We want to make a multi-tube vortex mixer with a timer. Test labs do their extractions in batches, and people still stand there holding one tube at a time on a little mixer. I want them to load 50 standard 12 x 75 mm tubes, set speed and time, and walk away. It should also take 1.5 and 2 ml microtubes, and capped tubes from 40 to 100 mm long, one length per batch. Caps have to stay on, and all 50 tubes must be reachable from above without a loose part to put down somewhere. Figure on 1,200 a year.

A usual batch is about 1 kg of samples, but some labs will put 4 kg on it. We need a proper vortex in every tube, 600 rpm for delicate samples and at least 2,200 rpm at the top. Timed runs go up to an hour, with speed and time both readable at a glance, plus a button for a quick burst. Expect two hours a day, 250 days a year, for ten years. It stands on smooth lab benches next to balances, so it mustn't walk about or shake the bench.

Keep it within 520 wide, 250 deep and 460 high, not counting the mains plug, and under 20 kg so one person can lift it into place. It runs on 230 V from an ordinary IEC C13 lead. It gets wiped with 70% ethanol, tubes will leak on it sooner or later, and some will live in a 5 °C cold room, others in a 35 °C lab.

# The design

## What the samples do to the machine

A vortex needs the tube bottoms carried round a small circle. I take a 3.6 mm orbit, so the throw is 1.8 mm, and size for 4.5 kg at 2,500 rpm, a little over the brief.

- Acceleration: (262 rad/s)² x 1.8 mm = 123 m/s², or 12.6 g.
- Force: 4.5 kg x 123 = 555 N, turning with the drive. A 5 mm orbit would make it 770 N.
- It acts at the rack's mid-height, 152 mm above the base, so tilting moments matter more than the force.

## Choices weighed

| Question | Chosen | Rejected, and why |
|---|---|---|
| What carries the eccentric | its own double-row bearing | the motor's shaft: 555 N x 117 mm = 65 N m, about 380 MPa in a 12 mm shaft |
| What stops the tray turning | four rubber mounts | two more cranks: any error in spacing is forced into the bearings |
| Standing on the bench | soft suction feet and a heavy base | hard feet: 380 N of imbalance against 211 N of weight, so it slides |
| Holding the caps | level plate on two posts | hinged lid: set level for 75 mm tubes, it slopes on 40 mm ones and leaves the rows near the hinge loose |

## An orbit without rotation

The motor is rated for 3,000 rpm and drives the eccentric directly. A 3204 bearing in a 32 mm steel motor plate takes force and moment; the motor supplies torque through a set screw on its shaft's flat. The eccentric's pin carries a 3004 bearing in a holder under the tray. Both bearings are double-row, to resist tilt and to keep the tray from lifting off. The force turns with the inner rings and travels round the outer ones, so the outer rings are tight and the inner rings slide on.

Each rubber mount shears 1.8 mm over 16 mm of rubber, 11%. At 30 N/mm sideways each, their twisting stiffness is 4 x 30 x (143² + 65²), about 2,960 N m/rad. The leg caps keep 6 mm from the deck holes all round the orbit.

## Keeping the shake off the bench

The counterweight gives about 4,900 g mm, which cancels the eccentric's pin, tray, rack and about 1.4 kg of samples. At 4.5 kg, 5.8 kg x 1.8 mm less 4,900 leaves 5,540 g mm, or 380 N. On soft feet the mixer's mass absorbs that: 5,540 g mm over 21.5 kg is 0.26 mm of movement. At an estimated 30 N/mm per foot, the bench feels about 30 N. The 10 mm steel base supplies 5.1 kg of the mass. A sensor on the board guards against more imbalance.

## Fifty caps at any height

The foam rack has 5 x 10 holes of 12.7 mm, 31 mm deep, ending in a cone that centres each tip. It stands 10 mm deep in a foam pad in the tray. Above it, a padded plate slides on two 21.8 mm posts.

A 2 mm aluminium base is glued between rack and pad, so the three lift out of the tray as one for cleaning. Four steel stops, held by the bearing holder's screws, reach up through the pad into holes in that base and carry it round. At 4 kg and 2,200 rpm the rack needs 380 N sideways. On the pocket's short wall, 132 x 10 mm, that would be 0.29 MPa, too much for soft foam even after friction helps, and the rack would lag. A firmer pad alone wouldn't do, as the rack's own foam gives too. Over the glued face, 243 x 130 mm, it is 0.012 MPa.

Each knob's M8 stud presses on its post. At 1.5 N m it pushes with 1.5 / (0.2 x 0.008) = 940 N. With friction of 0.15 on both sides of the post, that holds 280 N per knob, against about 85 N pushing back in all.

Raised 43.5 mm above its highest clamped position, the plate is clear of the short post. The left stud enters a groove in the long post and carries the plate while it swings aside. The pad's corner passes 335.2 mm from the long post's axis, and the short post's near face is at 337.1.

## Spills, mains and panel

Legs and posts need open holes in the deck. The supply therefore stands on 8 mm spacers under a drip cover, and holes in the base let spills out. A rubber ring round the hub hole sits under the holder's overhang. An overlay closes the sloped panel, which has two four-digit displays and six keys, one for a short mix.

## Pieces, materials and processes

At 1,200 a year, sheet and bar work suits nearly everything; the feet need a mould, the overlay a forming tool and the spill ring a die.

| Pieces | Material | Process and what it asks |
|---|---|---|
| Housing, side walls | 1.5 mm steel DC01 | laser, bend, weld, powder coat; one bend radius |
| Base plate | 10 mm S235 | laser, spot face, tap |
| Motor plate | S235 bar | saw, mill; bearing seat and circlip groove in one set-up |
| Counterweight | S235 | laser, tap |
| Eccentric | C45 | turn, then turn the pin off-centre |
| Pillars | 11SMnPb30 | turn from bar, tap |
| Bearing holder, collars, leg sockets and caps | aluminium 6061-T6 | turn, drill, tap |
| Tray, supply cover | aluminium 5052-H32 | laser, bend; round reliefs in the tray's corners |
| Rack base | aluminium 5052-H32 | laser; ream the holes for the stops |
| Top plate | aluminium 6061-T6 | laser, countersink, anodise |
| Posts | stainless 303 | turn |
| Sleeves | acetal | turn, cross drill |
| Pads, rack | closed-cell EVA foam | saw; mill pocket and holes |
| Feet | NBR | mould round an M8 bolt |
| Spill ring | EPDM | die cut |
| Overlay; filters | PET | heat form and rout; laser |
| Pad backing | ABS | laser |
| Control board | FR4 | place and solder |

Motor, bearings, circlips, rubber mounts, rack stops, 24 V 75 W supply, C14 inlet with switch and fuse, displays, key switches, knobs and fasteners are bought.

## Order of assembly

1. Screw pillars, leg sockets, supply and feet to the base; fit the drip cover.
2. Build the drive on the bench: main bearing, circlip, eccentric, motor, counterweight. The shaft centres the motor before its screws are tightened. Lower the drive onto the pillars.
3. Add rubber mounts and leg caps.
4. Fit out the welded housing, lower it over the legs and screw it from below.
5. Slide holder and bearing onto the pin, clip them and screw on the tray with the rack's stops. A rack base laid over the stops sets them before their screws are tightened.
6. Glue tray pad, rack base and rack together. Add posts, this insert, the top plate with its pad, and knobs. Tighten the post screws last, once the collars have set the spacing.

## Check against the brief

The changes to bearings, feet and rubber mounts called for below aren't yet in the model that follows, and it can't be released without them.

| Target | Verdict |
|---|---|
| 50 tubes of 12 x 75, and microtubes | met: 50 holes of 12.7 mm, their centres at least 23 mm apart; a 1.5 ml tube stands about 8 proud |
| Lengths 40 to 100 mm | met: about 118 mm from tube tip to pad at the highest grip; a 40 mm tube stands about 10 proud. This holds for tubes up to 12.4 mm thick; 13 x 100 ones are too thick, and the buyer has yet to say if they are wanted |
| Caps held, vortex in every tube | to be tested |
| All tubes reachable, nothing loose | met with the plate swung about 120°; at 90° it still covers two tubes at the left. It sweeps about 410 mm from the left post |
| 4 kg at 2,200 rpm | to be tested: stops and base take the 380 N that the pocket's foam couldn't, see below |
| 600 to 2,200 rpm | motor's 3,000 rpm covers the top, but its 60 W / 314 rad/s = 0.19 N m must still be set against the drag at 4 kg; low end to be tested; gaps in between, see below |
| One-hour timer, both values shown, burst key | displays and key are there, and four digits show up to 99:59, readable from about 200 x 14.2 mm = 2.8 m; the timing itself is to be tested |
| 5,000 h of life | bearings estimated well above that at 1 kg, to be tested; missed at a constant 4.5 kg and 2,500 rpm, roughly 900 h. At 4 kg and 2,200 rpm the force with the tray falls from 713 to 506 N: 900 x (713 / 506)³ x 2,500 / 2,200 = 2,900 h, still a miss. Larger bearings must be worked out for that load, with wider seats, and so must fatigue of the rubber mounts and tray over 5,000 x 60 x 2,200 = 660 million turns |
| No walking, quiet bench | not yet: the feet must change first, see below; then to be tested |
| 520 x 250 x 460 mm | met: 470 x 222 x 417, with the knobs loosened and the plate raised; missed while it swings aside, at about 120 + 410 = 530 deep and, once at 120°, about 600 wide. Whether the limit covers that is a question for the buyer |
| Under 20 kg | met: about 17 |
| 230 V, C13 lead | met: C14 inlet for 10 A, against 75 W / 230 V = 0.33 A plus losses |
| Ethanol, leaks, 5 to 35 °C | to be tested |

Weak spots, all of them still open:

- **Foam drive.** How much the foam between base and tubes still gives needs a trial, at 1 kg and at 4 kg. If the tubes lag, the rack needs firmer foam. The stops have 0.2 mm of play in the base, and how the holes wear needs a trial too.
- **Sway.** 120 N/mm under 21.5 kg resonates near 710 rpm, close to the slow setting. Rocking is estimated near 1,400 and 1,900 rpm, also within the working range. The sensor's limit needs a trial. The feet must be softer sideways, to bring the sway well below 600 rpm even with the mixer empty, now 710 x √(21.5 / 17) = 800 rpm, but no softer up and down, or the rocking sinks towards the slow setting. The control must skip the rocking speeds, which are still to be measured light and loaded on the new feet; that leaves gaps in the range, which must spare 600 and 2,200 rpm and need the buyer's consent.
- **Tray twist.** With 4.5 kg its resonance would be at an estimated 2,500 to 2,700 rpm without the rack's base. The base adds 0.0011 kg m² to about 0.04, which lowers it by 1.4%, to between 2,470 and 2,660 rpm. 2,500 rpm lies within that, so stiffer rubber mounts must be worked out to lift it clear, and it must be measured before the top speed is set.

design.py (build123d, millimetres) builds the pieces and their assembly, and ends with product, the parts list, where each made piece names the folder of its shop programs. Its other words: bodies: what moves as one, the first standing still; joins: how the copies of a body hold; joints: a tree, each at 0 in the pose drawn; after: joints that move first; holds_by: the pair that keeps a setting, or hand, or load; stops: copies that meet at the end of a range; couples: gears, screws, belts and cables; followers: pushed along until they touch; springs: their two ends; order: each copy with the way it comes from, and how far; show: about six seconds of the product at work; comes_out: pulls right out; along: threaded on before the wire is fixed; pushed: stays until it is moved on; carries: the load of its use; yearly: how many are made in a year; spec: the ratings, loads, sizes and flows of such a product; turn: leaves its place by turning; harnesses: wires and cables with their ends, holds and runs, cut to length. Part 1 of 2:

FILE: design.py
from math import asin, cos, degrees, radians, sin, tan

from build123d import *


# Housing
WIDTH, FRONT, BACK = 384, -120, 95
SKIRT_Z, KNEE_Z, DECK_Z, SLOPE = 28, 59, 113, 60
SHEET, BEND_R, WELD_GAP = 1.5, 1.5, 0.1
DECK_FRONT = FRONT + (DECK_Z - KNEE_Z) / tan(radians(SLOPE))
FLANGE_FRONT, FLANGE_BACK = -86, 77.5  # inner edges of the bottom flanges
CASE_SCREWS = [(x, y) for x in (-120, 0, 120) for y in (-94, 85)]
LEG_HOLE, POST_HOLE = 35, 27
WALL_FLANGE, WALL_RELIEF = 12, 1.5  # the side walls turn in over the base
HUB_HOLE, CLINCH_HOLE, STANDOFF_HOLE = 36, 5.4, 4.2
SPILL_RING = (HUB_HOLE, 52, 3)  # a rim round the hub hole, under the holder's overhang
INLET_X, INLET_Z, INLET_CUT = 85, 66, (27.5, 47.5)  # IEC 60320 C14 inlet; its snaps and the earth stud seat on masked, bare sheet
EARTH_X, EARTH_Z, RINGS = 55, 75, 1.6  # two ring terminals at each earth point
EARTH_STACK = (SHEET, SHEET + 3.7 + RINGS)  # a washer and a nut on each side of them
VENTS, VENT_Z, VENT = [-150 + 10 * k for k in range(12)], 85, (30, 4)

# The inlet's switch, from its rocker's pivot: in each pole a sprung plunger rides over a knife edge and tips the blade on it
ROCKER_AT, ROCKER_TILT, ROCKER_PIN, POLES = (0, 14, 2), 9, (1.2, 15), [(0, -3.5), (0, 3.5)]
STEM_D, STEM_L, PLUNGER_D, PLUNGER_L = 4, 8, 2.4, 4.5
BLADE, BLADE_TILT, EDGE_DOWN = (16, 4, 0.6), 12, 10
LUG_GAP, LUG_H = 5.4, 3.5  # by these lugs the stem forces a stuck blade over
PLUNGER_TIP = (EDGE_DOWN * cos(radians(BLADE_TILT)) - BLADE[2] - PLUNGER_D / 2) / cos(radians(ROCKER_TILT + BLADE_TILT)) + PLUNGER_D / 2
SPRING_WIRE, SPRING_L = 0.3, PLUNGER_TIP - PLUNGER_L  # as fitted; it has eight active coils and is 8 long when free

# Key panel: x, and the distance up the slope from the knee
OVERLAY, OVERLAY_R, OVERLAY_V, FILM, EMBOSS = (378, 58), 3, 30.7, 0.3, 0.8
DISPLAYS, WINDOW, WINDOW_R = [(-50, 42), (50, 42)], (50, 19), 1
FILTER_LAP, FILTER_PLAY = 2, 0.6
ARROWS, ARROW, ARROW_R = [(x + side * 20.5, 16) for x, _ in DISPLAYS for side in (-1, 1)], (22, 12.5), 1.5
ROUNDS, ROUND_D = [(-110, 31), (110, 31)], 16
LAMPS, LAMP_D = [(x, 45.5) for x, _ in ROUNDS], 4.5
KEYS = ARROWS + ROUNDS
KEY_HOLE, SWITCH_H, KEY_TRAVEL = 6, 10.5, 0.25  # 0.3 of play under each key, and the paint
BOARD, BOARD_R, BOARD_V, BOARD_T, STANDOFF = (256, 50), 2, 31, 1.6, 10
BOARD_SCREWS = [(-122, 12), (122, 12), (-122, 50), (122, 50), (-50, 12), (50, 12), (0, 50)]

# Base and feet
BASE_W, BASE_FRONT, BASE_BACK, BASE_T = 368, -102, 92, 10
BASE_VENTS = [(x, y) for y in (-20, 0, 20) for x in (-105, -85, 85, 105)]  # air in, spills out, too small for a finger
BASE_OPENING, BASE_EARTH = 80, (85, 62)  # the motor hangs through the opening
POST_SEAT = (25, 0.5)  # spot faces in one plane keep the posts parallel
BASE_Z = SKIRT_Z - BASE_T
# The feet are 40 Shore A: at top speed the mixer's own mass takes what is out of balance, and on the way there suction holds it
FEET, FOOT_D, FOOT_NECK, FOOT_BOLT_Z = [(x, y) for x in (-170, 170) for y in (-70, 70)], 50, 24, 15

# Supply, on spacers and under a drip cover
SUPPLY, SUPPLY_AT, SPACER = (99, 97, 30), (-95.5, 0), 8
SUPPLY_Z = SKIRT_Z + SPACER
SUPPLY_HOLES, SUPPLY_SCREW_IN = [(x, y) for x in (-37, 37) for y in (-38.5, 38.5)], 2  # its maker's limit: a deeper screw would reach live parts
SUPPLY_SCREWS = [(SUPPLY_AT[0] - y, SUPPLY_AT[1] + x) for x, y in SUPPLY_HOLES]
COVER_T, COVER_W, COVER_L, COVER_H, COVER_FOOT, COVER_SKIRT = 2, 106, 104, 50, 19, 16
COVER_LEFT, COVER_Z = SUPPLY_AT[0] - COVER_W / 2, SKIRT_Z + COVER_H
EAVES_X, EAVES_Y = (-129, -48), (-60, 68)  # the roof runs on between the legs, over the terminals
COVER_SCREWS = [(COVER_LEFT - 11, y) for y in (-35, 35)]
BASE_TIES, COVER_TIES, TIE_H, TIE_FLOOR = [(0, 69), (58, 5)], [(x, y) for y in (40, -30) for x in (-72, -100)], 6, 2

# Drive: the eccentric runs in its own bearing in the motor plate, and the motor gives it torque only
THROW = 1.8  # half the orbit
MOTOR_W, MOTOR_L, MOTOR_PILOT, MOTOR_PCD, SHAFT_D, SHAFT_L, SHAFT_FLAT = 80, 50, 50, 94, 12, 40, 5.5
MOTOR_SCREWS = [(MOTOR_PCD / 2 * cos(radians(a)), MOTOR_PCD / 2 * sin(radians(a))) for a in range(45, 360, 90)]
PILLARS, PILLAR_D, PILLAR_L = [(x, y) for x in (-30, 30) for y in (-55, 55)], 14, 35
MOUNT, MOUNT_Z = (80, 130, 32), SKIRT_Z + PILLAR_L
MOUNT_EYE, PILOT_RECESS, HEAD_RECESS, MAIN_DOWN = 41, (MOTOR_PILOT + 1, 2.5), (10, 6), 5
# Double-row bearings take the load's tilting moment. It runs round their outer rings, which are tight; the inner rings slide on
BEARING_BORE, MAIN_D, MAIN_T, BEARING_D, BEARING_T = 20, 47, 20.6, 42, 16  # 3204 and 3004
BALLS = 1  # so far the balls reach into the outer ring, which they hold both ways along the axis
PIN_D, MAIN_SEAT, SEAT_D = BEARING_BORE - 0.01, MAIN_D - 0.02, BEARING_D - 0.02  # g6, N7, N7
SHAFT_GROOVE, BORE_GROOVE, PIN_END = (19, 1.3), (49.5, 1.85), 2.8  # DIN 471 and DIN 472
CRANK_Z = MOUNT_Z + MOUNT[2] - MAIN_DOWN  # the main bearing's top; the eccentric's heights count from here
NECK_D, HUB_D, HUB_T, HUB_H, SHOULDER_H, SET_SCREW_H = 26, 50, 4, 15, 28, 10
BORE_H, RELIEF_D, RELIEF_H = 15, 13, -2  # the bore holds only the shaft's end, so the motor's bearings follow the main one
BEARING_Z = CRANK_Z + SHOULDER_H
WEIGHT_R, WEIGHT_T = 49.3, 8  # 4900 g mm: the tray and 1.4 kg, a full rack of the largest tubes; a sensor on the board guards the rest
WEIGHT_SCREWS = [(19 * cos(radians(a)), 19 * sin(radians(a))) for a in (135, 225)]
HOLDER_D, HOLDER_H, HOLDER_LIP, HOLDER_EYE = 70, 20.5, 4, 36
HOLDER_SCREWS = [(28.5 * cos(radians(a)), 28.5 * sin(radians(a))) for a in range(45, 360, 90)]

# Tray, legs and rack
LEGS, CAP_D, CAP_L = [(x, y) for x in (-143, 143) for y in (-65, 65)], 19, 38
SOCKET_D, SOCKET_L = 22, 52
RUBBER_D, RUBBER_L, RUBBER_PLATE, RUBBER_STUD = 30, 20, 2, 20  # 210 N/mm down and 30 sideways: the tray's twisting resonance lies close to top speed
RUBBER_Z = SKIRT_Z + SOCKET_L
TRAY_Z = RUBBER_Z + RUBBER_L + CAP_L
TRAY, TRAY_T, TRAY_R, TRAY_RELIEF = (309, 177), 2.5, 2.5, 1.5
LIP_H, LIP_SLANT, LIP_R = 18, 13, 10
PAD_T = 25  # pads and rack are closed-cell EVA, 60 kg/m3
TRAY_PAD = (TRAY[0] - 2 * TRAY_T + 2, TRAY[1] - 2 * TRAY_T + 2, PAD_T)  # squeezed between the lips
POCKET, POCKET_R = 10, 3  # the rack stands this deep in the pad
RACK, RACK_PITCH, RACK_COUNT = (245, 132, 40 + POCKET), (23, 24), (10, 5)
RACK_HOLE, RACK_MOUTH = 12.7, 13.7  # 12x75 hole: one rack for all tubes to 12.4, in place of a tighter one for each size
RACK_DEPTH, RACK_CONE = 31, 118  # the cone centres and drives a tube's tip; even 1.5 ml tubes stand 8 proud
RACK_Z = TRAY_Z + TRAY_T + PAD_T - POCKET
RACK_BASE_T, STOP_D, STOP_L, STOP_PLAY = 2, 10, 20, 0.2  # stops on the holder's screws carry the rack's base round, for the pad alone would let it lag
STOP_ROOM = (STOP_D + 2, 10)  # in the foam round the stops, and above them in the rack

# Posts and top plate
POST_X, POST_D, LONG_POST = 174, 21.8, 385
SHORT_POST, POST_CONE = 332, (3, 5)  # its top is inside the collar; the cone leads that on from 4 off line
POSTS, POST_Z = [(-POST_X, 0), (POST_X, 0)], SKIRT_Z - POST_SEAT[1]
GROOVE_D, GROOVE_W, GROOVE_DOWN = 19, 13, 12
PLATE, PLATE_Z, PLATE_T, PLATE_TIP, PLATE_TIP_W, PLATE_TIP_R = (304, 174), 323, 5, 198, 44, 12
TOP_PAD = (300, 172, PAD_T)  # its corners swing 2 clear of the short post
BACKING = (280, 156, 4)
COLLAR_D, COLLAR_H, COLLAR_BORE = 45, 45, 25
SLEEVE_D, SLEEVE_BORE = COLLAR_BORE + 0.08, POST_D + 0.3  # pressed in, it leaves 0.2 of play
LONG_SLEEVE, SHORT_SLEEVE = 62, COLLAR_H + PLATE_T  # the long one keeps the plate from cocking, the short one swings over its post
COLLAR_SCREWS = [(18 * cos(radians(a)), 18 * sin(radians(a))) for a in (60, 180, 300)]
KNOB_D, KNOB_H, KNOB_HUB, KNOB_HUB_H, STUD_D, STUD_L, STUD_PITCH = 40, 29, 20, 14, 8, 20, 1.25
KNOB_Z = PLATE_Z + PLATE_T + COLLAR_H / 2
DROP = PLATE_Z - BACKING[2] - PAD_T - RACK_Z - RACK[2]  # down to the empty rack
PAD_GIVE = 0.8  # the foam gives so much under a firm hand
PRESSED = -DROP - PAD_GIVE
RAISE = POST_Z + LONG_POST - GROOVE_DOWN - GROOVE_W / 2 - KNOB_Z  # up to the groove
IN_GROOVE = -360 * (POST_D - GROOVE_D) / 2 / STUD_PITCH  # degrees of the left knob

TAP_DRILL = {3: 2.5, 4: 3.3, 5: 4.2, 6: 5, 8: 6.8}
CLEAR = {3: 3.4, 4: 4.5, 5: 5.5, 6: 6.6, 8: 9}
SUNK_D = 9  # ISO 10642 M4
BLIND = {4: (10, 13), 5: (10, 13), 6: (12, 15), 8: (22, 26)}  # depth of thread and of drill
UP, DOWN = (Align.CENTER, Align.CENTER, Align.MIN), (Align.CENTER, Align.CENTER, Align.MAX)
PANEL = Plane((0, FRONT, KNEE_Z), (1, 0, 0), (0, -sin(radians(SLOPE)), cos(radians(SLOPE))))
REAR = Plane((0, BACK, 0), (-1, 0, 0), (0, 1, 0))
PROFILE = [(FRONT, SKIRT_Z), (BACK, SKIRT_Z), (BACK, DECK_Z), (DECK_FRONT, DECK_Z), (FRONT, KNEE_Z)]


def turned(outline):
    """A round body from its (r, z) outline."""
    with BuildPart() as body:
        with BuildSketch(Plane.XZ):
            Polygon(*outline, align=None)
        revolve(axis=Axis.Z)
    return body.part


def tapped(d):
    """A blind tapped hole going down from z = 0, with its drill's point."""
    thread, drill = BLIND[d]
    core = TAP_DRILL[d] / 2
    return turned([(0, 0), (d / 2, 0), (d / 2, -thread), (core, -thread), (core, -drill), (0, -drill - core * tan(radians(20)))])


def make_base_plate():
    with BuildPart() as base:
        with BuildSketch():
            with Locations((0, (BASE_FRONT + BASE_BACK) / 2)):
                RectangleRounded(BASE_W, BASE_BACK - BASE_FRONT, 6)
            for d, places in ((BASE_OPENING, [(0, 0)]), (8, FEET), (CLEAR[8], POSTS + BASE_VENTS), (CLEAR[6], LEGS + PILLARS),
                              (CLEAR[4], CASE_SCREWS), (4, [BASE_EARTH, *BASE_TIES, *COVER_SCREWS]), (CLEAR[3], SUPPLY_SCREWS)):
                with Locations(*places):
                    Circle(d / 2, mode=Mode.SUBTRACT)
        extrude(amount=BASE_T)
        with Locations(*[(*at, BASE_T) for at in POSTS]):
            Cylinder(POST_SEAT[0] / 2, POST_SEAT[1], align=DOWN, mode=Mode.SUBTRACT)
    return base.part


def make_foot():
    """About the bearing face of its bolt's head."""
    neck, rim = FOOT_NECK / 2, FOOT_D / 2
    with BuildPart() as foot:
        with BuildSketch(Plane.XZ.shift_origin((0, 0, -FOOT_BOLT_Z))):
            with BuildLine():
                Polyline((0, 4), (0, BASE_Z), (neck, BASE_Z), (neck, 8.5))
                RadiusArc((neck, 8.5), (rim, 1.5), 40)
                Polyline((rim, 1.5), (rim, 0), (rim - 3, 0))
                RadiusArc((rim - 3, 0), (6, 4), -45)
                Line((6, 4), (0, 4))
            make_face()
        revolve(axis=Axis.Z)
        add(make_foot_bolt(), rotation=(180, 0, 0), mode=Mode.SUBTRACT)
    return foot.part


def make_housing():
    with BuildPart() as housing:
        with BuildSketch(Plane.YZ) as section:
            Polygon(*PROFILE, align=None)
            fillet(section.vertices(), BEND_R + SHEET)
            offset(amount=-SHEET, mode=Mode.SUBTRACT)
            with Locations((FLANGE_FRONT, SKIRT_Z)):
                Rectangle(FLANGE_BACK - FLANGE_FRONT, 4 * SHEET, align=(Align.MIN, Align.CENTER), mode=Mode.SUBTRACT)
        extrude(amount=WIDTH / 2, both=True)
        with BuildSketch(Plane.XY.offset(DECK_Z)):
            for d, places in ((HUB_HOLE, [(0, 0)]), (LEG_HOLE, LEGS), (POST_HOLE, POSTS)):
                with Locations(*places):
                    Circle(d / 2)
        with BuildSketch(Plane.XY.offset(SKIRT_Z + SHEET)):
            with Locations(*CASE_SCREWS):
                Circle(CLINCH_HOLE / 2)
            with Locations(*LEGS):  # the rear flange passes the rubber mounts
                Circle(LEG_HOLE / 2)
        with BuildSketch(PANEL):
            with Locations(*DISPLAYS):
                RectangleRounded(WINDOW[0] + 2 * FILTER_LAP, WINDOW[1] + 2 * FILTER_LAP, 1)
            for d, places in ((KEY_HOLE, KEYS), (LAMP_D + 2 * FILTER_LAP, LAMPS), (STANDOFF_HOLE, BOARD_SCREWS)):
                with Locations(*places):
                    Circle(d / 2)
        with BuildSketch(REAR):
            with Locations((-INLET_X, INLET_Z)):
                RectangleRounded(*INLET_CUT, 1)
            with Locations((-EARTH_X, EARTH_Z)):
                Circle(4 / 2)
            with Locations(*[(-x, VENT_Z) for x in VENTS]):
                SlotOverall(*VENT, rotation=90)
        extrude(amount=-SHEET, mode=Mode.SUBTRACT)
    return housing.part


WALL_TAB = (FLANGE_FRONT + WALL_RELIEF, FLANGE_BACK - WALL_RELIEF)


def wall_face():
    """The flat of a side wall, down to where its flange begins to bend."""
    bend = BEND_R + SHEET
    with BuildSketch() as face:
        Polygon(*PROFILE, align=None)
        fillet(face.vertices(), bend)
        offset(amount=-SHEET - WELD_GAP)
        with Locations((FLANGE_FRONT, SKIRT_Z)):
            Rectangle(FLANGE_BACK - FLANGE_FRONT, bend, align=Align.MIN, mode=Mode.SUBTRACT)
        with Locations(*[(y, SKIRT_Z + bend) for y in (FLANGE_FRONT + WALL_RELIEF / 2, FLANGE_BACK - WALL_RELIEF / 2)]):
            Circle(WALL_RELIEF / 2, mode=Mode.SUBTRACT)
    return face.sketch


def make_left_wall():
    bend = BEND_R + SHEET
    with BuildPart() as wall:
        extrude(wall_face(), amount=SHEET, dir=(0, 0, 1))
        with BuildSketch(Plane.YZ.offset(WALL_TAB[0])):
            with Locations((SKIRT_Z + bend, bend)):
                Circle(bend)
                Circle(BEND_R, mode=Mode.SUBTRACT)
                Rectangle(bend, bend, align=Align.MAX, mode=Mode.INTERSECT)
            with Locations((SKIRT_Z, bend)):
                Rectangle(SHEET, WALL_FLANGE - bend, align=Align.MIN)
        extrude(amount=WALL_TAB[1] - WALL_TAB[0])
        with Locations(Location((0, SKIRT_Z, WIDTH / 2 - POST_X), (90, 0, 0))):
            Cylinder(POST_SEAT[0] / 2, 2 * SHEET, mode=Mode.SUBTRACT)
    return wall.part


def make_right_wall():
    return mirror(make_left_wall(), about=Plane.XY.offset(SHEET / 2))


def make_spill_ring():
    return make_ring(*SPILL_RING)


def make_supply_cover():
    """Foot, wall, roof and skirt, standing on z = 0."""
    wall, skirt, roof = COVER_LEFT + COVER_T / 2, COVER_LEFT + COVER_W - COVER_T / 2, COVER_H - COVER_T / 2
    with BuildPart() as cover:
        with BuildSketch(Plane.XZ):
            with BuildLine():
                FilletPolyline((COVER_LEFT - COVER_FOOT, COVER_T / 2), (wall, COVER_T / 2), (wall, roof), (skirt, roof),
                               (skirt, COVER_H - COVER_SKIRT), radius=1.5 * COVER_T)
            trace(line_width=COVER_T)
        extrude(amount=COVER_L / 2, both=True)
        with BuildSketch(Plane.XY.offset(COVER_H)):
            with Locations((EAVES_X[0], EAVES_Y[0])):
                RectangleRounded(EAVES_X[1] - EAVES_X[0], EAVES_Y[1] - EAVES_Y[0], 4, align=Align.MIN)
        extrude(amount=-COVER_T)
        for d, places in ((POST_HOLE, POSTS[:1]), (CLEAR[4], COVER_SCREWS), (CLINCH_HOLE, COVER_TIES)):
            with Locations(*places):
                Hole(d / 2)
    return cover.part


def key_pads():
    """The six raised keys, standing on z = 0."""
    with BuildPart() as pads:
        with BuildSketch():
            with Locations(*ARROWS):
                RectangleRounded(ARROW[0] + 2 * EMBOSS, ARROW[1] + 2 * EMBOSS, ARROW_R + EMBOSS)
            with Locations(*ROUNDS):
                Circle(ROUND_D / 2 + EMBOSS)
        extrude(amount=EMBOSS, taper=45)
    return pads.part


def make_overlay():
    with BuildPart() as overlay:
        with BuildSketch():
            with Locations((0, OVERLAY_V)):
                RectangleRounded(*OVERLAY, OVERLAY_R)
            with Locations(*DISPLAYS):
                RectangleRounded(*WINDOW, WINDOW_R, mode=Mode.SUBTRACT)
            with Locations(*LAMPS):
                Circle(LAMP_D / 2, mode=Mode.SUBTRACT)
        extrude(amount=FILM)
        with Locations((0, 0, FILM)):
            add(key_pads())
        add(key_pads(), mode=Mode.SUBTRACT)
    return overlay.part


def make_display_filter():
    with BuildPart() as pane:
        with BuildSketch():
            RectangleRounded(WINDOW[0] + 2 * FILTER_LAP - FILTER_PLAY, WINDOW[1] + 2 * FILTER_LAP - FILTER_PLAY, 1)
        extrude(amount=SHEET)
    return pane.part


def make_lamp_filter():
    with BuildPart() as pane:
        Cylinder((LAMP_D + 2 * FILTER_LAP - FILTER_PLAY) / 2, SHEET, align=UP)
    return pane.part


def make_control_board():
    with BuildPart() as board:
        with BuildSketch():
            with Locations((0, BOARD_V)):
                RectangleRounded(*BOARD, BOARD_R)
            with Locations(*BOARD_SCREWS):
                Circle(3.2 / 2, mode=Mode.SUBTRACT)
            with Locations(*KEYS):
                with GridLocations(6.5, 4.5, 2, 2):
                    Circle(1.1 / 2, mode=Mode.SUBTRACT)
            with Locations(*DISPLAYS):
                with GridLocations(2.54, 15.24, 6, 2):
                    Circle(0.8 / 2, mode=Mode.SUBTRACT)
        extrude(amount=BOARD_T)
    return board.part


def make_pillar():
    with BuildPart() as pillar:
        Cylinder(PILLAR_D / 2, PILLAR_L, align=UP)
        chamfer(pillar.edges().filter_by(GeomType.CIRCLE), 0.5)
        with Locations((0, 0, PILLAR_L), Rot(180, 0, 0)):
            add(tapped(6), mode=Mode.SUBTRACT)
    return pillar.part


def make_motor_plate():
    top, seat = MOUNT[2], MOUNT[2] - MAIN_DOWN
    with BuildPart() as plate:
        Box(*MOUNT, align=UP)
        with Locations((0, 0, top)):
            CounterBoreHole(MOUNT_EYE / 2, MAIN_SEAT / 2, MAIN_DOWN + MAIN_T)
            with Locations(*MOTOR_SCREWS):
                CounterBoreHole(CLEAR[5] / 2, HEAD_RECESS[0] / 2, HEAD_RECESS[1])
            with Locations(*PILLARS):
                Hole(CLEAR[6] / 2)
        with Locations((0, 0, seat)):
            Cylinder(BORE_GROOVE[0] / 2, BORE_GROOVE[1], align=UP, mode=Mode.SUBTRACT)
        Cylinder(PILOT_RECESS[0] / 2, PILOT_RECESS[1], align=UP, mode=Mode.SUBTRACT)
    return plate.part


def journal(length):
    """A bearing's seat on the eccentric, from its shoulder at z = 0, with the circlip's groove."""
    r, floor, end = PIN_D / 2, SHAFT_GROOVE[0] / 2, length + PIN_END
    return turned([(0, 0), (r, 0), (r, length), (floor, length), (floor, length + SHAFT_GROOVE[1]), (r, length + SHAFT_GROOVE[1]),
                   (r, end - 0.3), (r - 0.3, end), (0, end)])


def make_eccentric():
    """About the motor's axis; the pin stands THROW to one side."""
    neck, hub, top = NECK_D / 2, HUB_D / 2, HUB_H + HUB_T
    with BuildPart() as eccentric:
        add(turned([(0, 0), (neck, 0), (neck, HUB_H), (hub, HUB_H), (hub, top), (0, top)]))
        add(journal(MAIN_T), rotation=(180, 0, 0))
        with Locations((THROW, 0, top)):
            Cylinder(neck, SHOULDER_H - top, align=UP)
        with Locations((THROW, 0, SHOULDER_H)):
            add(journal(BEARING_T))
        for d, height in ((SHAFT_D, BORE_H), (RELIEF_D, RELIEF_H)):
            add(turned([(0, -MAIN_T - PIN_END), (d / 2, -MAIN_T - PIN_END), (d / 2, height), (0, height + d / 2 * tan(radians(20)))]), mode=Mode.SUBTRACT)
        with Locations(*[(*at, top) for at in WEIGHT_SCREWS]):
            CounterSinkHole(CLEAR[4] / 2, SUNK_D / 2, HUB_T, counter_sink_angle=90)
        with Locations(Location((0, 0, SET_SCREW_H), (0, 90, 0))):
            Cylinder(5 / 2, hub, align=UP, mode=Mode.SUBTRACT)
    return eccentric.part


def make_counterweight():
    with BuildPart() as weight:
        with BuildSketch() as outline:
            Circle(WEIGHT_R)
            Circle(NECK_D / 2 + 0.5, mode=Mode.SUBTRACT)
            Rectangle(WEIGHT_R, 2 * WEIGHT_R, align=(Align.MIN, Align.CENTER), mode=Mode.SUBTRACT)
            fillet([v for v in outline.vertices() if abs(v.X) < 0.01], 2)
            with Locations(*WEIGHT_SCREWS):
                Circle(4 / 2, mode=Mode.SUBTRACT)
        extrude(amount=WEIGHT_T)
    return weight.part


def make_bearing_holder():
    outer, bore, seat = HOLDER_D / 2, SEAT_D / 2, HOLDER_H - HOLDER_LIP
    with BuildPart() as holder:
        add(turned([(bore + 0.5, 0), (outer - 0.5, 0), (outer, 0.5), (outer, HOLDER_H), (HOLDER_EYE / 2, HOLDER_H),
                    (HOLDER_EYE / 2, seat), (bore, seat), (bore, 0.5)]))
        with Locations(*[(x, y, HOLDER_H) for x, y in HOLDER_SCREWS]):
            add(tapped(5), mode=Mode.SUBTRACT)
    return holder.part


def leg_end(d, length):
    """Tapped for its screw at z = 0, and for the rubber mount's stud at the far end."""
    with BuildPart() as end:
        Cylinder(d / 2, length, align=UP)
        chamfer(end.edges().filter_by(GeomType.CIRCLE), 1)
        add(tapped(6), rotation=(180, 0, 0), mode=Mode.SUBTRACT)
        with Locations((0, 0, length)):
            add(tapped(8), mode=Mode.SUBTRACT)
    return end.part


def make_leg_cap():
    return leg_end(CAP_D, CAP_L)


def make_leg_socket():
    return leg_end(SOCKET_D, SOCKET_L)


def make_tray():
    bend = TRAY_R + TRAY_T
    half = [size / 2 - bend for size in TRAY]
    with BuildPart() as tray:
        Box(2 * half[0], 2 * half[1], TRAY_T, align=UP)
        with GridLocations(2 * half[0], 2 * half[1], 2, 2):  # round reliefs, for the legs flex the corners at every turn
            Hole(TRAY_RELIEF)
        for turn in range(4):
            along, out = half[turn % 2] - TRAY_RELIEF, half[1 - turn % 2]
            with BuildPart(mode=Mode.PRIVATE) as lip:
                with BuildSketch(Plane.YZ):
                    with Locations((-out, bend)):
                        Circle(bend)
                        Circle(TRAY_R, mode=Mode.SUBTRACT)
                        Rectangle(bend, bend, align=Align.MAX, mode=Mode.INTERSECT)
                extrude(amount=along, both=True)
                with BuildSketch(Plane.XZ.offset(out + TRAY_R)) as side:
                    Polygon((-along, bend), (along, bend), (along - LIP_SLANT, LIP_H), (LIP_SLANT - along, LIP_H), align=None)
                    fillet(side.vertices().group_by(Axis.Y)[-1], LIP_R)
                extrude(amount=TRAY_T)
            add(lip.part, rotation=(0, 0, 90 * turn))
        for d, places in ((CLEAR[6], LEGS), (CLEAR[5], HOLDER_SCREWS)):
            with Locations(*places):
                Hole(d / 2)
    return tray.part


def make_tray_pad():
    with BuildPart() as pad:
        Box(*TRAY_PAD, align=UP)
        with BuildSketch(Plane.XY.offset(PAD_T)):
            RectangleRounded(*RACK[:2], POCKET_R)
        extrude(amount=-POCKET - RACK_BASE_T, mode=Mode.SUBTRACT)
        with Locations(*HOLDER_SCREWS):
            Hole(STOP_ROOM[0] / 2)
    return pad.part


def make_top_pad():
    with BuildPart() as pad:
        Box(*TOP_PAD, align=UP)
    return pad.part


def make_pad_backing():
    with BuildPart() as backing:
        with BuildSketch():
            RectangleRounded(*BACKING[:2], 5)
        extrude(amount=BACKING[2])
    return backing.part


def make_rack_base():
    """Glued under the rack."""
    with BuildPart() as base:
        with BuildSketch():
            RectangleRounded(RACK[0] - 2, RACK[1] - 2, POCKET_R)
            with Locations(*HOLDER_SCREWS):
                Circle((STOP_D + STOP_PLAY) / 2, mode=Mode.SUBTRACT)
        extrude(amount=RACK_BASE_T)
    return base.part


def make_rack():
    r, mouth, tip = RACK_HOLE / 2, RACK_MOUTH / 2, RACK[2] - RACK_DEPTH
    well = turned([(0, tip), (r, tip + r / tan(radians(RACK_CONE / 2))), (r, RACK[2] - mouth + r), (mouth, RACK[2]), (0, RACK[2])])
    with BuildPart() as rack:
        Box(*RACK, align=UP)
        with Locations(*HOLDER_SCREWS):
            Cylinder(STOP_ROOM[0] / 2, STOP_ROOM[1], align=UP, mode=Mode.SUBTRACT)
        with GridLocations(*RACK_PITCH, *RACK_COUNT):
            add(well, mode=Mode.SUBTRACT)
    return rack.part


def post(length, cone=(1, 1)):
    r = POST_D / 2
    with BuildPart() as rod:
        add(turned([(0, 0), (r - 0.5, 0), (r, 0.5), (r, length - cone[1]), (r - cone[0], length), (0, length)]))
        add(tapped(8), rotation=(180, 0, 0), mode=Mode.SUBTRACT)
    return rod.part


def make_short_post():
    return post(SHORT_POST, POST_CONE)


def make_long_post():
    with BuildPart() as rod:
        add(post(LONG_POST))
        with Locations((0, 0, LONG_POST - GROOVE_DOWN - GROOVE_W)):
            add(make_ring(GROOVE_D, POST_D + 1, GROOVE_W), mode=Mode.SUBTRACT)
    return rod.part


PLATE_SCREWS = [(side * (POST_X + x), y) for side in (-1, 1) for x, y in COLLAR_SCREWS]


def make_top_plate():
    x, y, tip = PLATE[0] / 2, PLATE[1] / 2, PLATE_TIP_W / 2
    with BuildPart() as plate:
        with BuildSketch() as outline:
            Polygon((x, -y), (PLATE_TIP, -tip), (PLATE_TIP, tip), (x, y), (-x, y), (-PLATE_TIP, tip), (-PLATE_TIP, -tip), (-x, -y), align=None)
            fillet(outline.vertices(), PLATE_TIP_R)
            with Locations(*POSTS):
                Circle(COLLAR_BORE / 2 + 0.25, mode=Mode.SUBTRACT)
        extrude(amount=PLATE_T)
        with Locations(*[Location((*at, 0), (180, 0, 0)) for at in PLATE_SCREWS]):
            CounterSinkHole(CLEAR[4] / 2, SUNK_D / 2, counter_sink_angle=90)
    return plate.part


def make_collar():
    outer, bore = COLLAR_D / 2, COLLAR_BORE / 2
    with BuildPart() as collar:
        add(turned([(bore, 0), (outer, 0), (outer, COLLAR_H - 0.8), (outer - 0.8, COLLAR_H), (bore + 0.5, COLLAR_H), (bore, COLLAR_H - 0.5)]))
        with Locations(Location((0, 0, COLLAR_H / 2), (0, 90, 0))):
            Cylinder(STUD_D / 2, COLLAR_D, align=UP, mode=Mode.SUBTRACT)
        with Locations(*[Location((*at, 0), (180, 0, 0)) for at in COLLAR_SCREWS]):
            add(tapped(4), mode=Mode.SUBTRACT)
    return collar.part


def sleeve(length):
    """Its top is flush with the collar's, and the knob's stud passes through it."""
    outer, bore = SLEEVE_D / 2, SLEEVE_BORE / 2
    with BuildPart() as bush:
        add(turned([(bore + 1, 0), (outer, 0), (outer, length - 0.5), (outer - 0.5, length), (bore + 0.5, length), (bore, length - 0.5), (bore, 1)]))
        with Locations(Location((0, 0, length - COLLAR_H / 2), (0, 90, 0))):
            Cylinder(CLEAR[STUD_D] / 2, SLEEVE_D, align=UP, mode=Mode.SUBTRACT)
    return bush.part


def make_long_sleeve():
    return sleeve(LONG_SLEEVE)


def make_short_sleeve():
    return sleeve(SHORT_SLEEVE)


# Bought parts

def make_ring(bore, outside, height):
    with BuildPart() as ring:
        Cylinder(outside / 2, height, align=UP)
        Hole(bore / 2)
    return ring.part


def make_inner_ring(bore, outside, height):
    """Drawn as one with its two rows of balls."""
    hole, r = bore / 2, outside / 2
    return turned([(hole, 0), (r, 0), (r, height / 4), (r + BALLS, height / 4), (r + BALLS, 3 * height / 4), (r, 3 * height / 4), (r, height), (hole, height)])


def make_outer_ring(bore, outside, height):
    r, outer, lip = bore / 2, outside / 2, height / 4 - 0.05
    return turned([(r, 0), (outer, 0), (outer, height), (r, height), (r, height - lip), (r + BALLS, height - lip), (r + BALLS, lip), (r, lip)])


def make_screw(d, length, head="cap"):
    """ISO 4762 cap, ISO 7380 button, ISO 10642 countersunk or ISO 4026 set screw."""
    r = d / 2
    outline, key = {"cap": ([(r, 0), (0.75 * d + 0.5, 0), (0.75 * d + 0.5, 0.9 * d), (0.65 * d + 0.5, d), (0, d)], {3: 2.5, 4: 3, 5: 4, 6: 5, 8: 6}.get(d)),
                    "button": ([(r, 0), (0.875 * d, 0), (0.875 * d, 0.1 * d), (0.7 * d, 0.35 * d), (0.42 * d, 0.55 * d), (0, 0.55 * d)], {4: 2.5, 5: 3, 6: 4, 8: 5}.get(d)),
                    "sunk": ([(r, -0.62 * d), (1.12 * d, 0), (0, 0)], 2.5),
                    "set": ([(r, 0), (0, 0)], 2.5)}[head]
    with BuildPart() as screw:
        add(turned([(0, -length), (0.39 * d, -length), (r, 0.11 * d - length), *outline]))
        with BuildSketch(Plane.XY.offset(outline[-1][1])):
            RegularPolygon(key / 2, 6, major_radius=False)
        extrude(amount=-0.4 * d, mode=Mode.SUBTRACT)
    return screw.part


def make_foot_bolt():
    with BuildPart() as bolt:
        with BuildSketch():
            RegularPolygon(13 / 2, 6, major_radius=False)
        extrude(amount=5.3)
        Cylinder(8 / 2, 12, align=DOWN)
    return bolt.part


def make_nut():
    with BuildPart() as nut:
        with BuildSketch():
            RegularPolygon(7 / 2, 6, major_radius=False)
            Circle(4 / 2, mode=Mode.SUBTRACT)
        extrude(amount=3.2)
    return nut.part


def make_clinch_nut():
    return turned([(2, -0.9), (CLINCH_HOLE / 2, -0.9), (CLINCH_HOLE / 2, 0), (3.95, 0), (3.95, 2), (2, 2)])


def make_earth_stud():
    return turned([(0, 0), (2, 0), (2, 11.5), (1.55, 12), (0, 12)])


def make_shaft_circlip():
    inner, across = SHAFT_GROOVE[0] / 2, 3.8
    with BuildPart() as ring:
        with BuildSketch() as flat:
            with Locations((0, 0.52)):
                Circle(inner + 2.08)
            with Locations((-across, -0.6 * inner), (across, -0.6 * inner)):
                Rectangle(4, inner + 4, align=(Align.CENTER, Align.MAX))
            Circle(inner + 4, mode=Mode.INTERSECT)
            Circle(inner, mode=Mode.SUBTRACT)
            Rectangle(3.6, inner + 8, align=(Align.CENTER, Align.MAX), mode=Mode.SUBTRACT)
            fillet(flat.vertices(), 0.39)
            with Locations((-across, -10.85), (across, -10.85)):
                Circle(1, mode=Mode.SUBTRACT)  # for the pliers
        extrude(amount=1.2)
    return ring.part


def make_bore_circlip():
    outer, across, reach = BORE_GROOVE[0] / 2, 6.15, 20.85
    turn = asin(across / reach)
    with BuildPart() as ring:
        with BuildSketch() as flat:
            Circle(outer + 4.4)
            with Locations((0, -0.88)):
                Circle(outer - 3.52, mode=Mode.SUBTRACT)
            with Locations(Rot(0, 0, degrees(turn)) * Pos(-1.83, -outer)):
                Rectangle(8.65, 12.8)
            mirror(about=Plane.YZ)
            Circle(outer, mode=Mode.INTERSECT)
            Rectangle(7.3, 2 * outer, align=(Align.CENTER, Align.MAX), mode=Mode.SUBTRACT)
            fillet(flat.vertices(), 0.88)
            with Locations(*[(side * across, -reach * cos(turn)) for side in (-1, 1)]):
                Circle(1.25, mode=Mode.SUBTRACT)  # for the pliers
        extrude(amount=1.75)
    return ring.part


def make_leg_plate():
    """One of the two steel ends of a rubber mount, its stud pointing down."""
    r = RUBBER_D / 2 - 1
    return turned([(0, -RUBBER_STUD), (3, -RUBBER_STUD), (4, 1 - RUBBER_STUD), (4, 0), (r, 0), (r, RUBBER_PLATE), (0, RUBBER_PLATE)])


def make_leg_rubber():
    """Moulded over the rims of its plates, and sheared by the throw."""
    free = RUBBER_L - 2 * RUBBER_PLATE
    with BuildPart() as rubber:
        with BuildSketch():
            Circle(RUBBER_D / 2)
        with BuildSketch(Plane((THROW, 0, free))):
            Circle(RUBBER_D / 2)
        loft()
        with Locations((0, 0, -RUBBER_PLATE), (THROW, 0, free)):
            add(make_ring(RUBBER_D - 2, RUBBER_D, RUBBER_PLATE))
    return rubber.part


def make_motor():
    with BuildPart() as motor:
        with BuildSketch():
            RectangleRounded(MOTOR_W, MOTOR_W, 5)
            with Locations(*MOTOR_SCREWS):
                Circle(5 / 2, mode=Mode.SUBTRACT)
        extrude(amount=-10)
        Cylinder(MOTOR_W / 2 - 2, MOTOR_L, align=DOWN)
        Cylinder(MOTOR_PILOT / 2, 2, align=UP)
        Cylinder(SHAFT_D / 2 + 0.02, 40, mode=Mode.SUBTRACT)
    return motor.part


def make_motor_shaft():
    with BuildPart() as shaft:
        add(turned([(0, -20), (SHAFT_D / 2, -20), (SHAFT_D / 2, SHAFT_L - 0.5), (SHAFT_D / 2 - 0.5, SHAFT_L), (0, SHAFT_L)]))
        with Locations((SHAFT_FLAT, 0, 12)):
            Box(2, SHAFT_D, SHAFT_L, align=(Align.MIN, Align.CENTER, Align.MIN), mode=Mode.SUBTRACT)
    return shaft.part


def make_knob():
    with BuildPart() as knob:
        with BuildSketch(Plane.XY.offset(KNOB_HUB_H)) as star:
            Circle(KNOB_D / 2)
            with PolarLocations(KNOB_D * 0.56, 6, start_angle=30):
                Circle(KNOB_D * 0.17, mode=Mode.SUBTRACT)
            fillet(star.vertices(), KNOB_D * 0.08)
        extrude(amount=KNOB_H - KNOB_HUB_H)
        with Locations((0, 0, KNOB_H - 1.6 * KNOB_D)):
            Sphere(1.6 * KNOB_D, rotation=(90, 0, 0), mode=Mode.INTERSECT)
        add(turned([(0, 0), (KNOB_HUB / 2 - 2, 0), (KNOB_HUB / 2 - 0.5, 1.5), (KNOB_HUB / 2, KNOB_HUB_H), (0, KNOB_HUB_H)]))
        Cylinder(10 / 2, KNOB_HUB_H, align=UP, mode=Mode.SUBTRACT)
    return knob.part


def make_knob_stud():
    r = STUD_D / 2
    return turned([(0, -STUD_L), (r - 0.75, -STUD_L), (r, 0.75 - STUD_L), (r, 0), (5, 0), (5, KNOB_HUB_H), (0, KNOB_HUB_H)])


TERMINALS = {name: -40.75 + 9.5 * k for k, name in enumerate(("L", "N", "PE", "0V", "24V"))}


def make_supply():
    length, width, height = SUPPLY
    with BuildPart() as supply:
        with Locations((-8.5, 0, 0)):
            Box(length - 17, width, height, align=UP)
        Box(length, width, 6, align=UP)
        with Locations((length / 2 - 9.5, TERMINALS["PE"], 0)):
            Box(15, 49, 17, align=UP)
            with GridLocations(0, 9.5, 1, 6):
                Box(15, 1.5, 25, align=UP)
        with Locations((-8.5, 0, height)):
            with GridLocations(8, 8, 8, 10):
                Cylinder(2.5, 2, mode=Mode.SUBTRACT)
        with Locations(*SUPPLY_HOLES):
            Cylinder(3 / 2, SUPPLY_SCREW_IN + 1, align=UP, mode=Mode.SUBTRACT)
    return supply.part


def make_tie_mount():
    with BuildPart() as mount:
        Box(10, 15, TIE_H, align=UP)
        with Locations((0, 0, TIE_H)):
            CounterBoreHole(CLEAR[4] / 2, 4.1, TIE_H - TIE_FLOOR)
        with Locations((0, 0, TIE_H - 2)):
            Box(5, 15, 1.4, mode=Mode.SUBTRACT)  # the tie's tunnel
    return mount.part


# The switch's two poles, 1-2 and 3-4, lie along the way its rocker tips
INLET_TABS = {"L": (-7, -15.5), "N": (7, -15.5), "PE": (0, -11.5), "1": (-4, 10.5), "2": (4, 10.5), "3": (-4, 17.5), "4": (4, 17.5)}


def make_inlet():
    end, seat = BLADE[0] / 2 + 0.1, -BLADE[0] / 2 * sin(radians(BLADE_TILT))
    with BuildPart() as inlet:
        with BuildSketch():
            RectangleRounded(31, 51.5, 2)
        extrude(amount=3)
        with BuildSketch():
            RectangleRounded(INLET_CUT[0] - 0.4, INLET_CUT[1] - 0.4, 2.3)
        extrude(amount=-24)
        with BuildSketch(Plane.XY.offset(3)):
            with Locations((0, -13.5)):
                Polygon((-12.3, -8.3), (12.3, -8.3), (12.3, 3.3), (7.3, 8.3), (-7.3, 8.3), (-12.3, 3.3), align=None)
        extrude(amount=-16.5, mode=Mode.SUBTRACT)
        for pin, length in (("L", 12.5), ("N", 12.5), ("PE", 15.5)):  # earth makes first
            with Locations((*INLET_TABS[pin], -14)):
                Box(2, 4, length, align=UP)
        with Locations(*[(*at, -24) for at in INLET_TABS.values()]):
            Box(0.8, 4.8, 16)
        with Locations((0, 14, 3)):
            Box(19.2, 13, 18, mode=Mode.SUBTRACT)  # the rocker's well
        with Locations(ROCKER_AT):
            Cylinder(ROCKER_PIN[0] / 2 + 0.05, ROCKER_PIN[1] + 0.4, rotation=(90, 0, 0), mode=Mode.SUBTRACT)
        # A chamber for each pole. Its knife edge and fixed contact are the ends of its two brass tabs, drawn as one with the body
        with BuildSketch(*[Pos(ROCKER_AT) * Location((*at, -EDGE_DOWN), (90, 0, 0)) for at in POLES]):
            Polygon((0, 0), (1, -3), (6, -3), (6, seat), (end, seat), (end, LUG_H), (0, LUG_H), align=None)
            mirror(about=Plane.YZ)
        extrude(amount=BLADE[1] / 2 + 0.2, both=True, mode=Mode.SUBTRACT)
        for side in (-1, 1):  # snaps
            with BuildSketch(Plane.XZ):
                Polygon((side * 13.25, -SHEET - 0.1), (side * 14.75, -SHEET - 0.1), (side * 13.25, -SHEET - 7), align=None)
            extrude(amount=4, both=True)
        with BuildSketch(Plane.XY.offset(3)):  # fuse drawer
            Rectangle(24, 8)
            Rectangle(23, 7, mode=Mode.SUBTRACT)
        extrude(amount=-1.5, mode=Mode.SUBTRACT)
    return inlet.part


def make_rocker():
    """About its pivot; each stem holds a spring and its plunger."""
    with BuildPart() as rocker:
        with BuildSketch(Plane.XZ):
            Polygon((-8.8, 3.2), (0, 1.8), (8.8, 3.2), (8.2, -3), (-8.2, -3), align=None)
        extrude(amount=6.3, both=True)
        Cylinder(ROCKER_PIN[0] / 2, ROCKER_PIN[1], rotation=(90, 0, 0))
        with Locations(*POLES):
            Cylinder(STEM_D / 2, STEM_L, align=DOWN)
            Cylinder(PLUNGER_D / 2 + 0.05, STEM_L, align=DOWN, mode=Mode.SUBTRACT)
    return rocker.part


def make_rocker_spring():
    return make_ring(PLUNGER_D - 2 * SPRING_WIRE, PLUNGER_D, SPRING_L)


def make_rocker_plunger():
    r = PLUNGER_D / 2
    with BuildPart() as plunger:
        with Locations((0, 0, r)):
            Sphere(r)
            Cylinder(r, PLUNGER_L - r, align=UP)
    return plunger.part


def make_contact_blade():
    with BuildPart() as blade:
        Box(*BLADE, align=UP)
        with GridLocations(LUG_GAP + BLADE[2], 0, 2, 1):
            Box(BLADE[2], BLADE[1] / 2, LUG_H, align=UP)
    return blade.part


def make_switch():
    with BuildPart() as body:
        Box(6, 6, 3.5, align=UP)
        with Locations((0, 0, 3.5)):
            Cylinder(1.85, 2.6, mode=Mode.SUBTRACT)
        with Locations((0, 0, 1.3)):
            with GridLocations(6.4, 4.5, 2, 2):
                Box(0.5, 0.7, 4.8, align=DOWN)
    return body.part


def make_switch_button():
    return turned([(0, 2.7), (1.75, 2.7), (1.75, SWITCH_H - 0.15), (1.6, SWITCH_H), (0, SWITCH_H)])


def make_digits():
    """Four figures of seven bars on their light guide."""
    with BuildPart() as digits:
        with Locations((0, 0, 6)):
            Box(48, 16, 1, align=UP)
        with BuildSketch(Plane.XY.offset(7)):
            with GridLocations(12.7, 0, 4, 1):
                with GridLocations(0, 6.4, 1, 3):
                    Rectangle(5.2, 1.3)
                with GridLocations(7, 6.4, 2, 2):
                    Rectangle(1.3, 5.2)
        extrude(amount=1)
    return digits.part


def make_display():
    with BuildPart() as display:
        Box(50.3, 19, 8, align=UP)
        with GridLocations(2.54, 15.24, 6, 2):
            Cylinder(0.25, 3.5, align=DOWN)
        add(make_digits(), mode=Mode.SUBTRACT)
    return display.part


FLIP = Rot(180, 0, 0)
ON_BOARD = PANEL.offset(-STANDOFF).location
AT_INLET = REAR.location * Pos(-INLET_X, INLET_Z)
AT_ROCKER = AT_INLET * Location(ROCKER_AT, (0, -ROCKER_TILT, 0))
AT_BLADES = [AT_INLET * Pos(ROCKER_AT) * Location((*at, -EDGE_DOWN), (0, BLADE_TILT, 0)) for at in POLES]
AT_EARTH = REAR.location * Pos(-EARTH_X, EARTH_Z) * FLIP
AT_SUPPLY = Location((*SUPPLY_AT, SUPPLY_Z), (0, 0, 90))
AT_BASE_EARTH = Pos(*BASE_EARTH, SKIRT_Z)
AT_KNOBS = [Location((side * (POST_X + POST_D / 2 + STUD_L), 0, KNOB_Z), (0, side * 90, 0)) for side in (-1, 1)]
AT_TIES = [Location((*at, SKIRT_Z), (0, 0, turn)) for at, turn in zip(BASE_TIES, (0, 90))] + [Location((*at, COVER_Z), (0, 0, 90)) for at in COVER_TIES]
AT_PLATES = [Pos(x, y, RUBBER_Z) for x, y in LEGS] + [Pos(x + THROW, y, RUBBER_Z + RUBBER_L) * FLIP for x, y in LEGS]

if __name__ == "__main__":
    assembly = Compound(children=[
        Pos(0, 0, BASE_Z) * make_base_plate(),  # Base plate-1
        *[Pos(x, y, FOOT_BOLT_Z) * make_foot() for x, y in FEET],  # Foot
        *[Pos(x, y, FOOT_BOLT_Z) * FLIP * make_foot_bolt() for x, y in FEET],  # Foot bolt
        Pos(0, 0, 0) * make_housing(),  # Housing-1
        Plane.YZ.offset(-WIDTH / 2).location * make_left_wall(),  # Left wall-1
        Plane.YZ.offset(WIDTH / 2 - SHEET).location * make_right_wall(),  # Right wall-1
        Pos(0, 0, DECK_Z) * make_spill_ring(),  # Spill ring-1
        *[Pos(x, y, SKIRT_Z + SHEET) * make_clinch_nut() for x, y in CASE_SCREWS],  # Clinch nut
        *[Pos(x, y, BASE_Z) * FLIP * make_screw(4, 16, "button") for x, y in CASE_SCREWS],  # Housing screw
        PANEL.location * make_overlay(),  # Overlay-1
        *[PANEL.location * Pos(x, v, -SHEET) * make_display_filter() for x, v in DISPLAYS],  # Display filter
        *[PANEL.location * Pos(x, v, -SHEET) * make_lamp_filter() for x, v in LAMPS],  # Lamp filter
        *[ON_BOARD * Pos(x, v) * make_ring(3, STANDOFF_HOLE, STANDOFF) for x, v in BOARD_SCREWS],  # Standoff
        ON_BOARD * Pos(0, 0, -BOARD_T) * make_control_board(),  # Control board-1
        *[ON_BOARD * Pos(x, v, -BOARD_T) * FLIP * make_screw(3, 6) for x, v in BOARD_SCREWS],  # Board screw
        *[ON_BOARD * Pos(x, v) * make_display() for x, v in DISPLAYS],  # Display
        *[ON_BOARD * Pos(x, v) * make_digits() for x, v in DISPLAYS],  # LED digits
        *[ON_BOARD * Pos(x, v) * make_switch() for x, v in KEYS],  # Key switch
        *[ON_BOARD * Pos(x, v) * make_switch_button() for x, v in KEYS],  # Key button
        AT_INLET * make_inlet(),  # Mains inlet-1
        AT_ROCKER * make_rocker(),  # Rocker-1
        *[AT_ROCKER * Pos(x, y, -SPRING_L) * make_rocker_spring() for x, y in POLES],  # Rocker spring
        *[AT_ROCKER * Pos(x, y, -PLUNGER_TIP) * make_rocker_plunger() for x, y in POLES],  # Rocker plunger
        *[place * make_contact_blade() for place in AT_BLADES],  # Contact blade
        AT_EARTH * make_earth_stud(),  # Earth stud-1
        *[place * make_ring(4.3, 8, 0.5) for place in (*[AT_EARTH * Pos(0, 0, z) for z in EARTH_STACK], AT_BASE_EARTH)],  # Toothed washer
        AT_BASE_EARTH * Pos(0, 0, 0.5 + RINGS) * make_screw(4, 10),  # Earth screw-1
        *[AT_EARTH * Pos(0, 0, z + 0.5) * make_nut() for z in EARTH_STACK],  # Earth nut
        AT_SUPPLY * make_supply(),  # Power supply-1
        *[Pos(x, y, SKIRT_Z) * make_ring(3.2, 6, SPACER) for x, y in SUPPLY_SCREWS],  # Supply spacer
        *[Pos(x, y, BASE_Z) * FLIP * make_screw(3, 20) for x, y in SUPPLY_SCREWS],  # Supply screw
        Pos(0, 0, SKIRT_Z) * make_supply_cover(),  # Supply cover-1
        *[Pos(x, y, SKIRT_Z + COVER_T) * make_screw(4, 8, "button") for x, y in COVER_SCREWS],  # Cover screw
        *[Pos(x, y, COVER_Z - COVER_T) * FLIP * make_clinch_nut() for x, y in COVER_TIES],  # Cover nut
        *[place * make_tie_mount() for place in AT_TIES],  # Tie mount
        *[place * Pos(0, 0, TIE_FLOOR) * make_screw(4, 8, "button") for place in AT_TIES],  # Tie screw
        *[Pos(x, y, SKIRT_Z) * make_pillar() for x, y in PILLARS],  # Pillar
        *[Pos(x, y, BASE_Z) * FLIP * make_screw(6, 20) for x, y in PILLARS + LEGS],  # Base screw
        Pos(0, 0, MOUNT_Z) * make_motor_plate(),  # Motor plate-1
        *[Pos(x, y, MOUNT_Z + MOUNT[2]) * make_screw(6, 40) for x, y in PILLARS],  # Pillar screw
        Pos(0, 0, MOUNT_Z) * make_motor(),  # Motor-1
        Pos(0, 0, MOUNT_Z) * make_motor_shaft(),  # Motor shaft-1

        *[Pos(x, y, MOUNT_Z + MOUNT[2] - HEAD_RECESS[1]) * make_screw(5, 35) for x, y in MOTOR_SCREWS],  # Motor screw
        Pos(0, 0, CRANK_Z - MAIN_T) * make_inner_ring(BEARING_BORE, 28.6, MAIN_T),  # Main inner ring-1
        Pos(0, 0, CRANK_Z - MAIN_T) * make_outer_ring(28.7, MAIN_D, MAIN_T),  # Main outer ring-1
        Pos(0, 0, CRANK_Z) * make_bore_circlip(),  # Bore circlip-1
        Pos(0, 0, CRANK_Z) * make_eccentric(),  # Eccentric-1
        Location((SHAFT_FLAT + 8, 0, CRANK_Z + SET_SCREW_H), (0, 90, 0)) * make_screw(5, 8, "set"),  # Set screw-1
        Pos(0, 0, CRANK_Z + HUB_H - WEIGHT_T) * make_counterweight(),  # Counterweight-1
        *[Pos(x, y, CRANK_Z + HUB_H + HUB_T) * make_screw(4, 12, "sunk") for x, y in WEIGHT_SCREWS],  # Weight screw
        Pos(THROW, 0, BEARING_Z) * make_inner_ring(BEARING_BORE, 27, BEARING_T),  # Bearing inner ring-1
        Pos(THROW, 0, BEARING_Z) * make_outer_ring(27.1, BEARING_D, BEARING_T),  # Bearing outer ring-1
        *[place * make_shaft_circlip() for place in (Pos(THROW, 0, BEARING_Z + BEARING_T), Pos(0, 0, CRANK_Z - MAIN_T) * FLIP)],  # Shaft circlip
        Pos(THROW, 0, TRAY_Z - HOLDER_H) * make_bearing_holder(),  # Bearing holder-1
        *[Pos(x, y, SKIRT_Z) * make_leg_socket() for x, y in LEGS],  # Leg socket
        *[place * make_leg_plate() for place in AT_PLATES],  # Leg plate
        *[Pos(x, y, RUBBER_Z + RUBBER_PLATE) * make_leg_rubber() for x, y in LEGS],  # Leg rubber
        *[Pos(x + THROW, y, TRAY_Z) * FLIP * make_leg_cap() for x, y in LEGS],  # Leg cap
        Pos(THROW, 0, TRAY_Z) * make_tray(),  # Tray-1
        *[Pos(x + THROW, y, TRAY_Z + TRAY_T) * make_screw(6, 12, "button") for x, y in LEGS],  # Leg screw
        *[Pos(x + THROW, y, TRAY_Z + TRAY_T) * make_ring(5.3, STOP_D, STOP_L) for x, y in HOLDER_SCREWS],  # Rack stop
        *[Pos(x + THROW, y, TRAY_Z + TRAY_T + STOP_L) * make_screw(5, 30, "button") for x, y in HOLDER_SCREWS],  # Holder screw
        Pos(THROW, 0, TRAY_Z + TRAY_T) * make_tray_pad(),  # Tray pad-1
        Pos(THROW, 0, RACK_Z - RACK_BASE_T) * make_rack_base(),  # Rack base-1
        Pos(THROW, 0, RACK_Z) * make_rack(),  # Rack-1
        Pos(-POST_X, 0, POST_Z) * make_long_post(),  # Long post-1
        Pos(POST_X, 0, POST_Z) * make_short_post(),  # Short post-1
        *[Pos(x, y, BASE_Z) * FLIP * make_screw(8, 25, "button") for x, y in POSTS],  # Post screw
        Pos(0, 0, PLATE_Z) * make_top_plate(),  # Top plate-1
        *[Rot(0, 0, turn) * Pos(POST_X, 0, PLATE_Z + PLATE_T) * make_collar() for turn in (180, 0)],  # Collar
        Location((-POST_X, 0, PLATE_Z + SHORT_SLEEVE - LONG_SLEEVE), (0, 0, 180)) * make_long_sleeve(),  # Long sleeve-1
        Pos(POST_X, 0, PLATE_Z) * make_short_sleeve(),  # Short sleeve-1
        *[Pos(x, y, PLATE_Z) * FLIP * make_screw(4, 12, "sunk") for x, y in PLATE_SCREWS],  # Collar screw
        Pos(0, 0, PLATE_Z - BACKING[2]) * make_pad_backing(),  # Pad backing-1
        Pos(0, 0, PLATE_Z - BACKING[2] - PAD_T) * make_top_pad(),  # Top pad-1
        *[place * make_knob() for place in AT_KNOBS],  # Star knob
        *[place * make_knob_stud() for place in AT_KNOBS],  # Knob stud
    ])


def copies(name, count, first=1):
    return [f"{name}-{k}" for k in range(first, first + count)]


def made(name, material, finish):
    return {name: {"folder": name.lower().replace(" ", "_"), "material": material, "finish": finish}}


def unit(name, bought, material, finish, grams, *threads):
    listed = [{"male": male, "d": d, "pitch": pitch, "from": a, "to": b} for male, d, pitch, a, b in threads]
    return {name: {"bought": bought, "material": material, "finish": finish, "grams": grams, "threads": listed}}


def put(names, way=None, travel=30):
    return {"put": names if isinstance(names, list) else [names], **({"from": list(way), "travel": travel} if way else {})}


def spot(place, *at):
    return [round(c, 2) for c in (place * Pos(*at)).position]


def tabs(*pins):
    places = {pin: spot(AT_INLET, *INLET_TABS[pin], -32) for pin in pins}
    return {"on": "Mains inlet-1", "by": "spade 4.8", "at": places[pins[0]], "out": FORE, "pins": places}
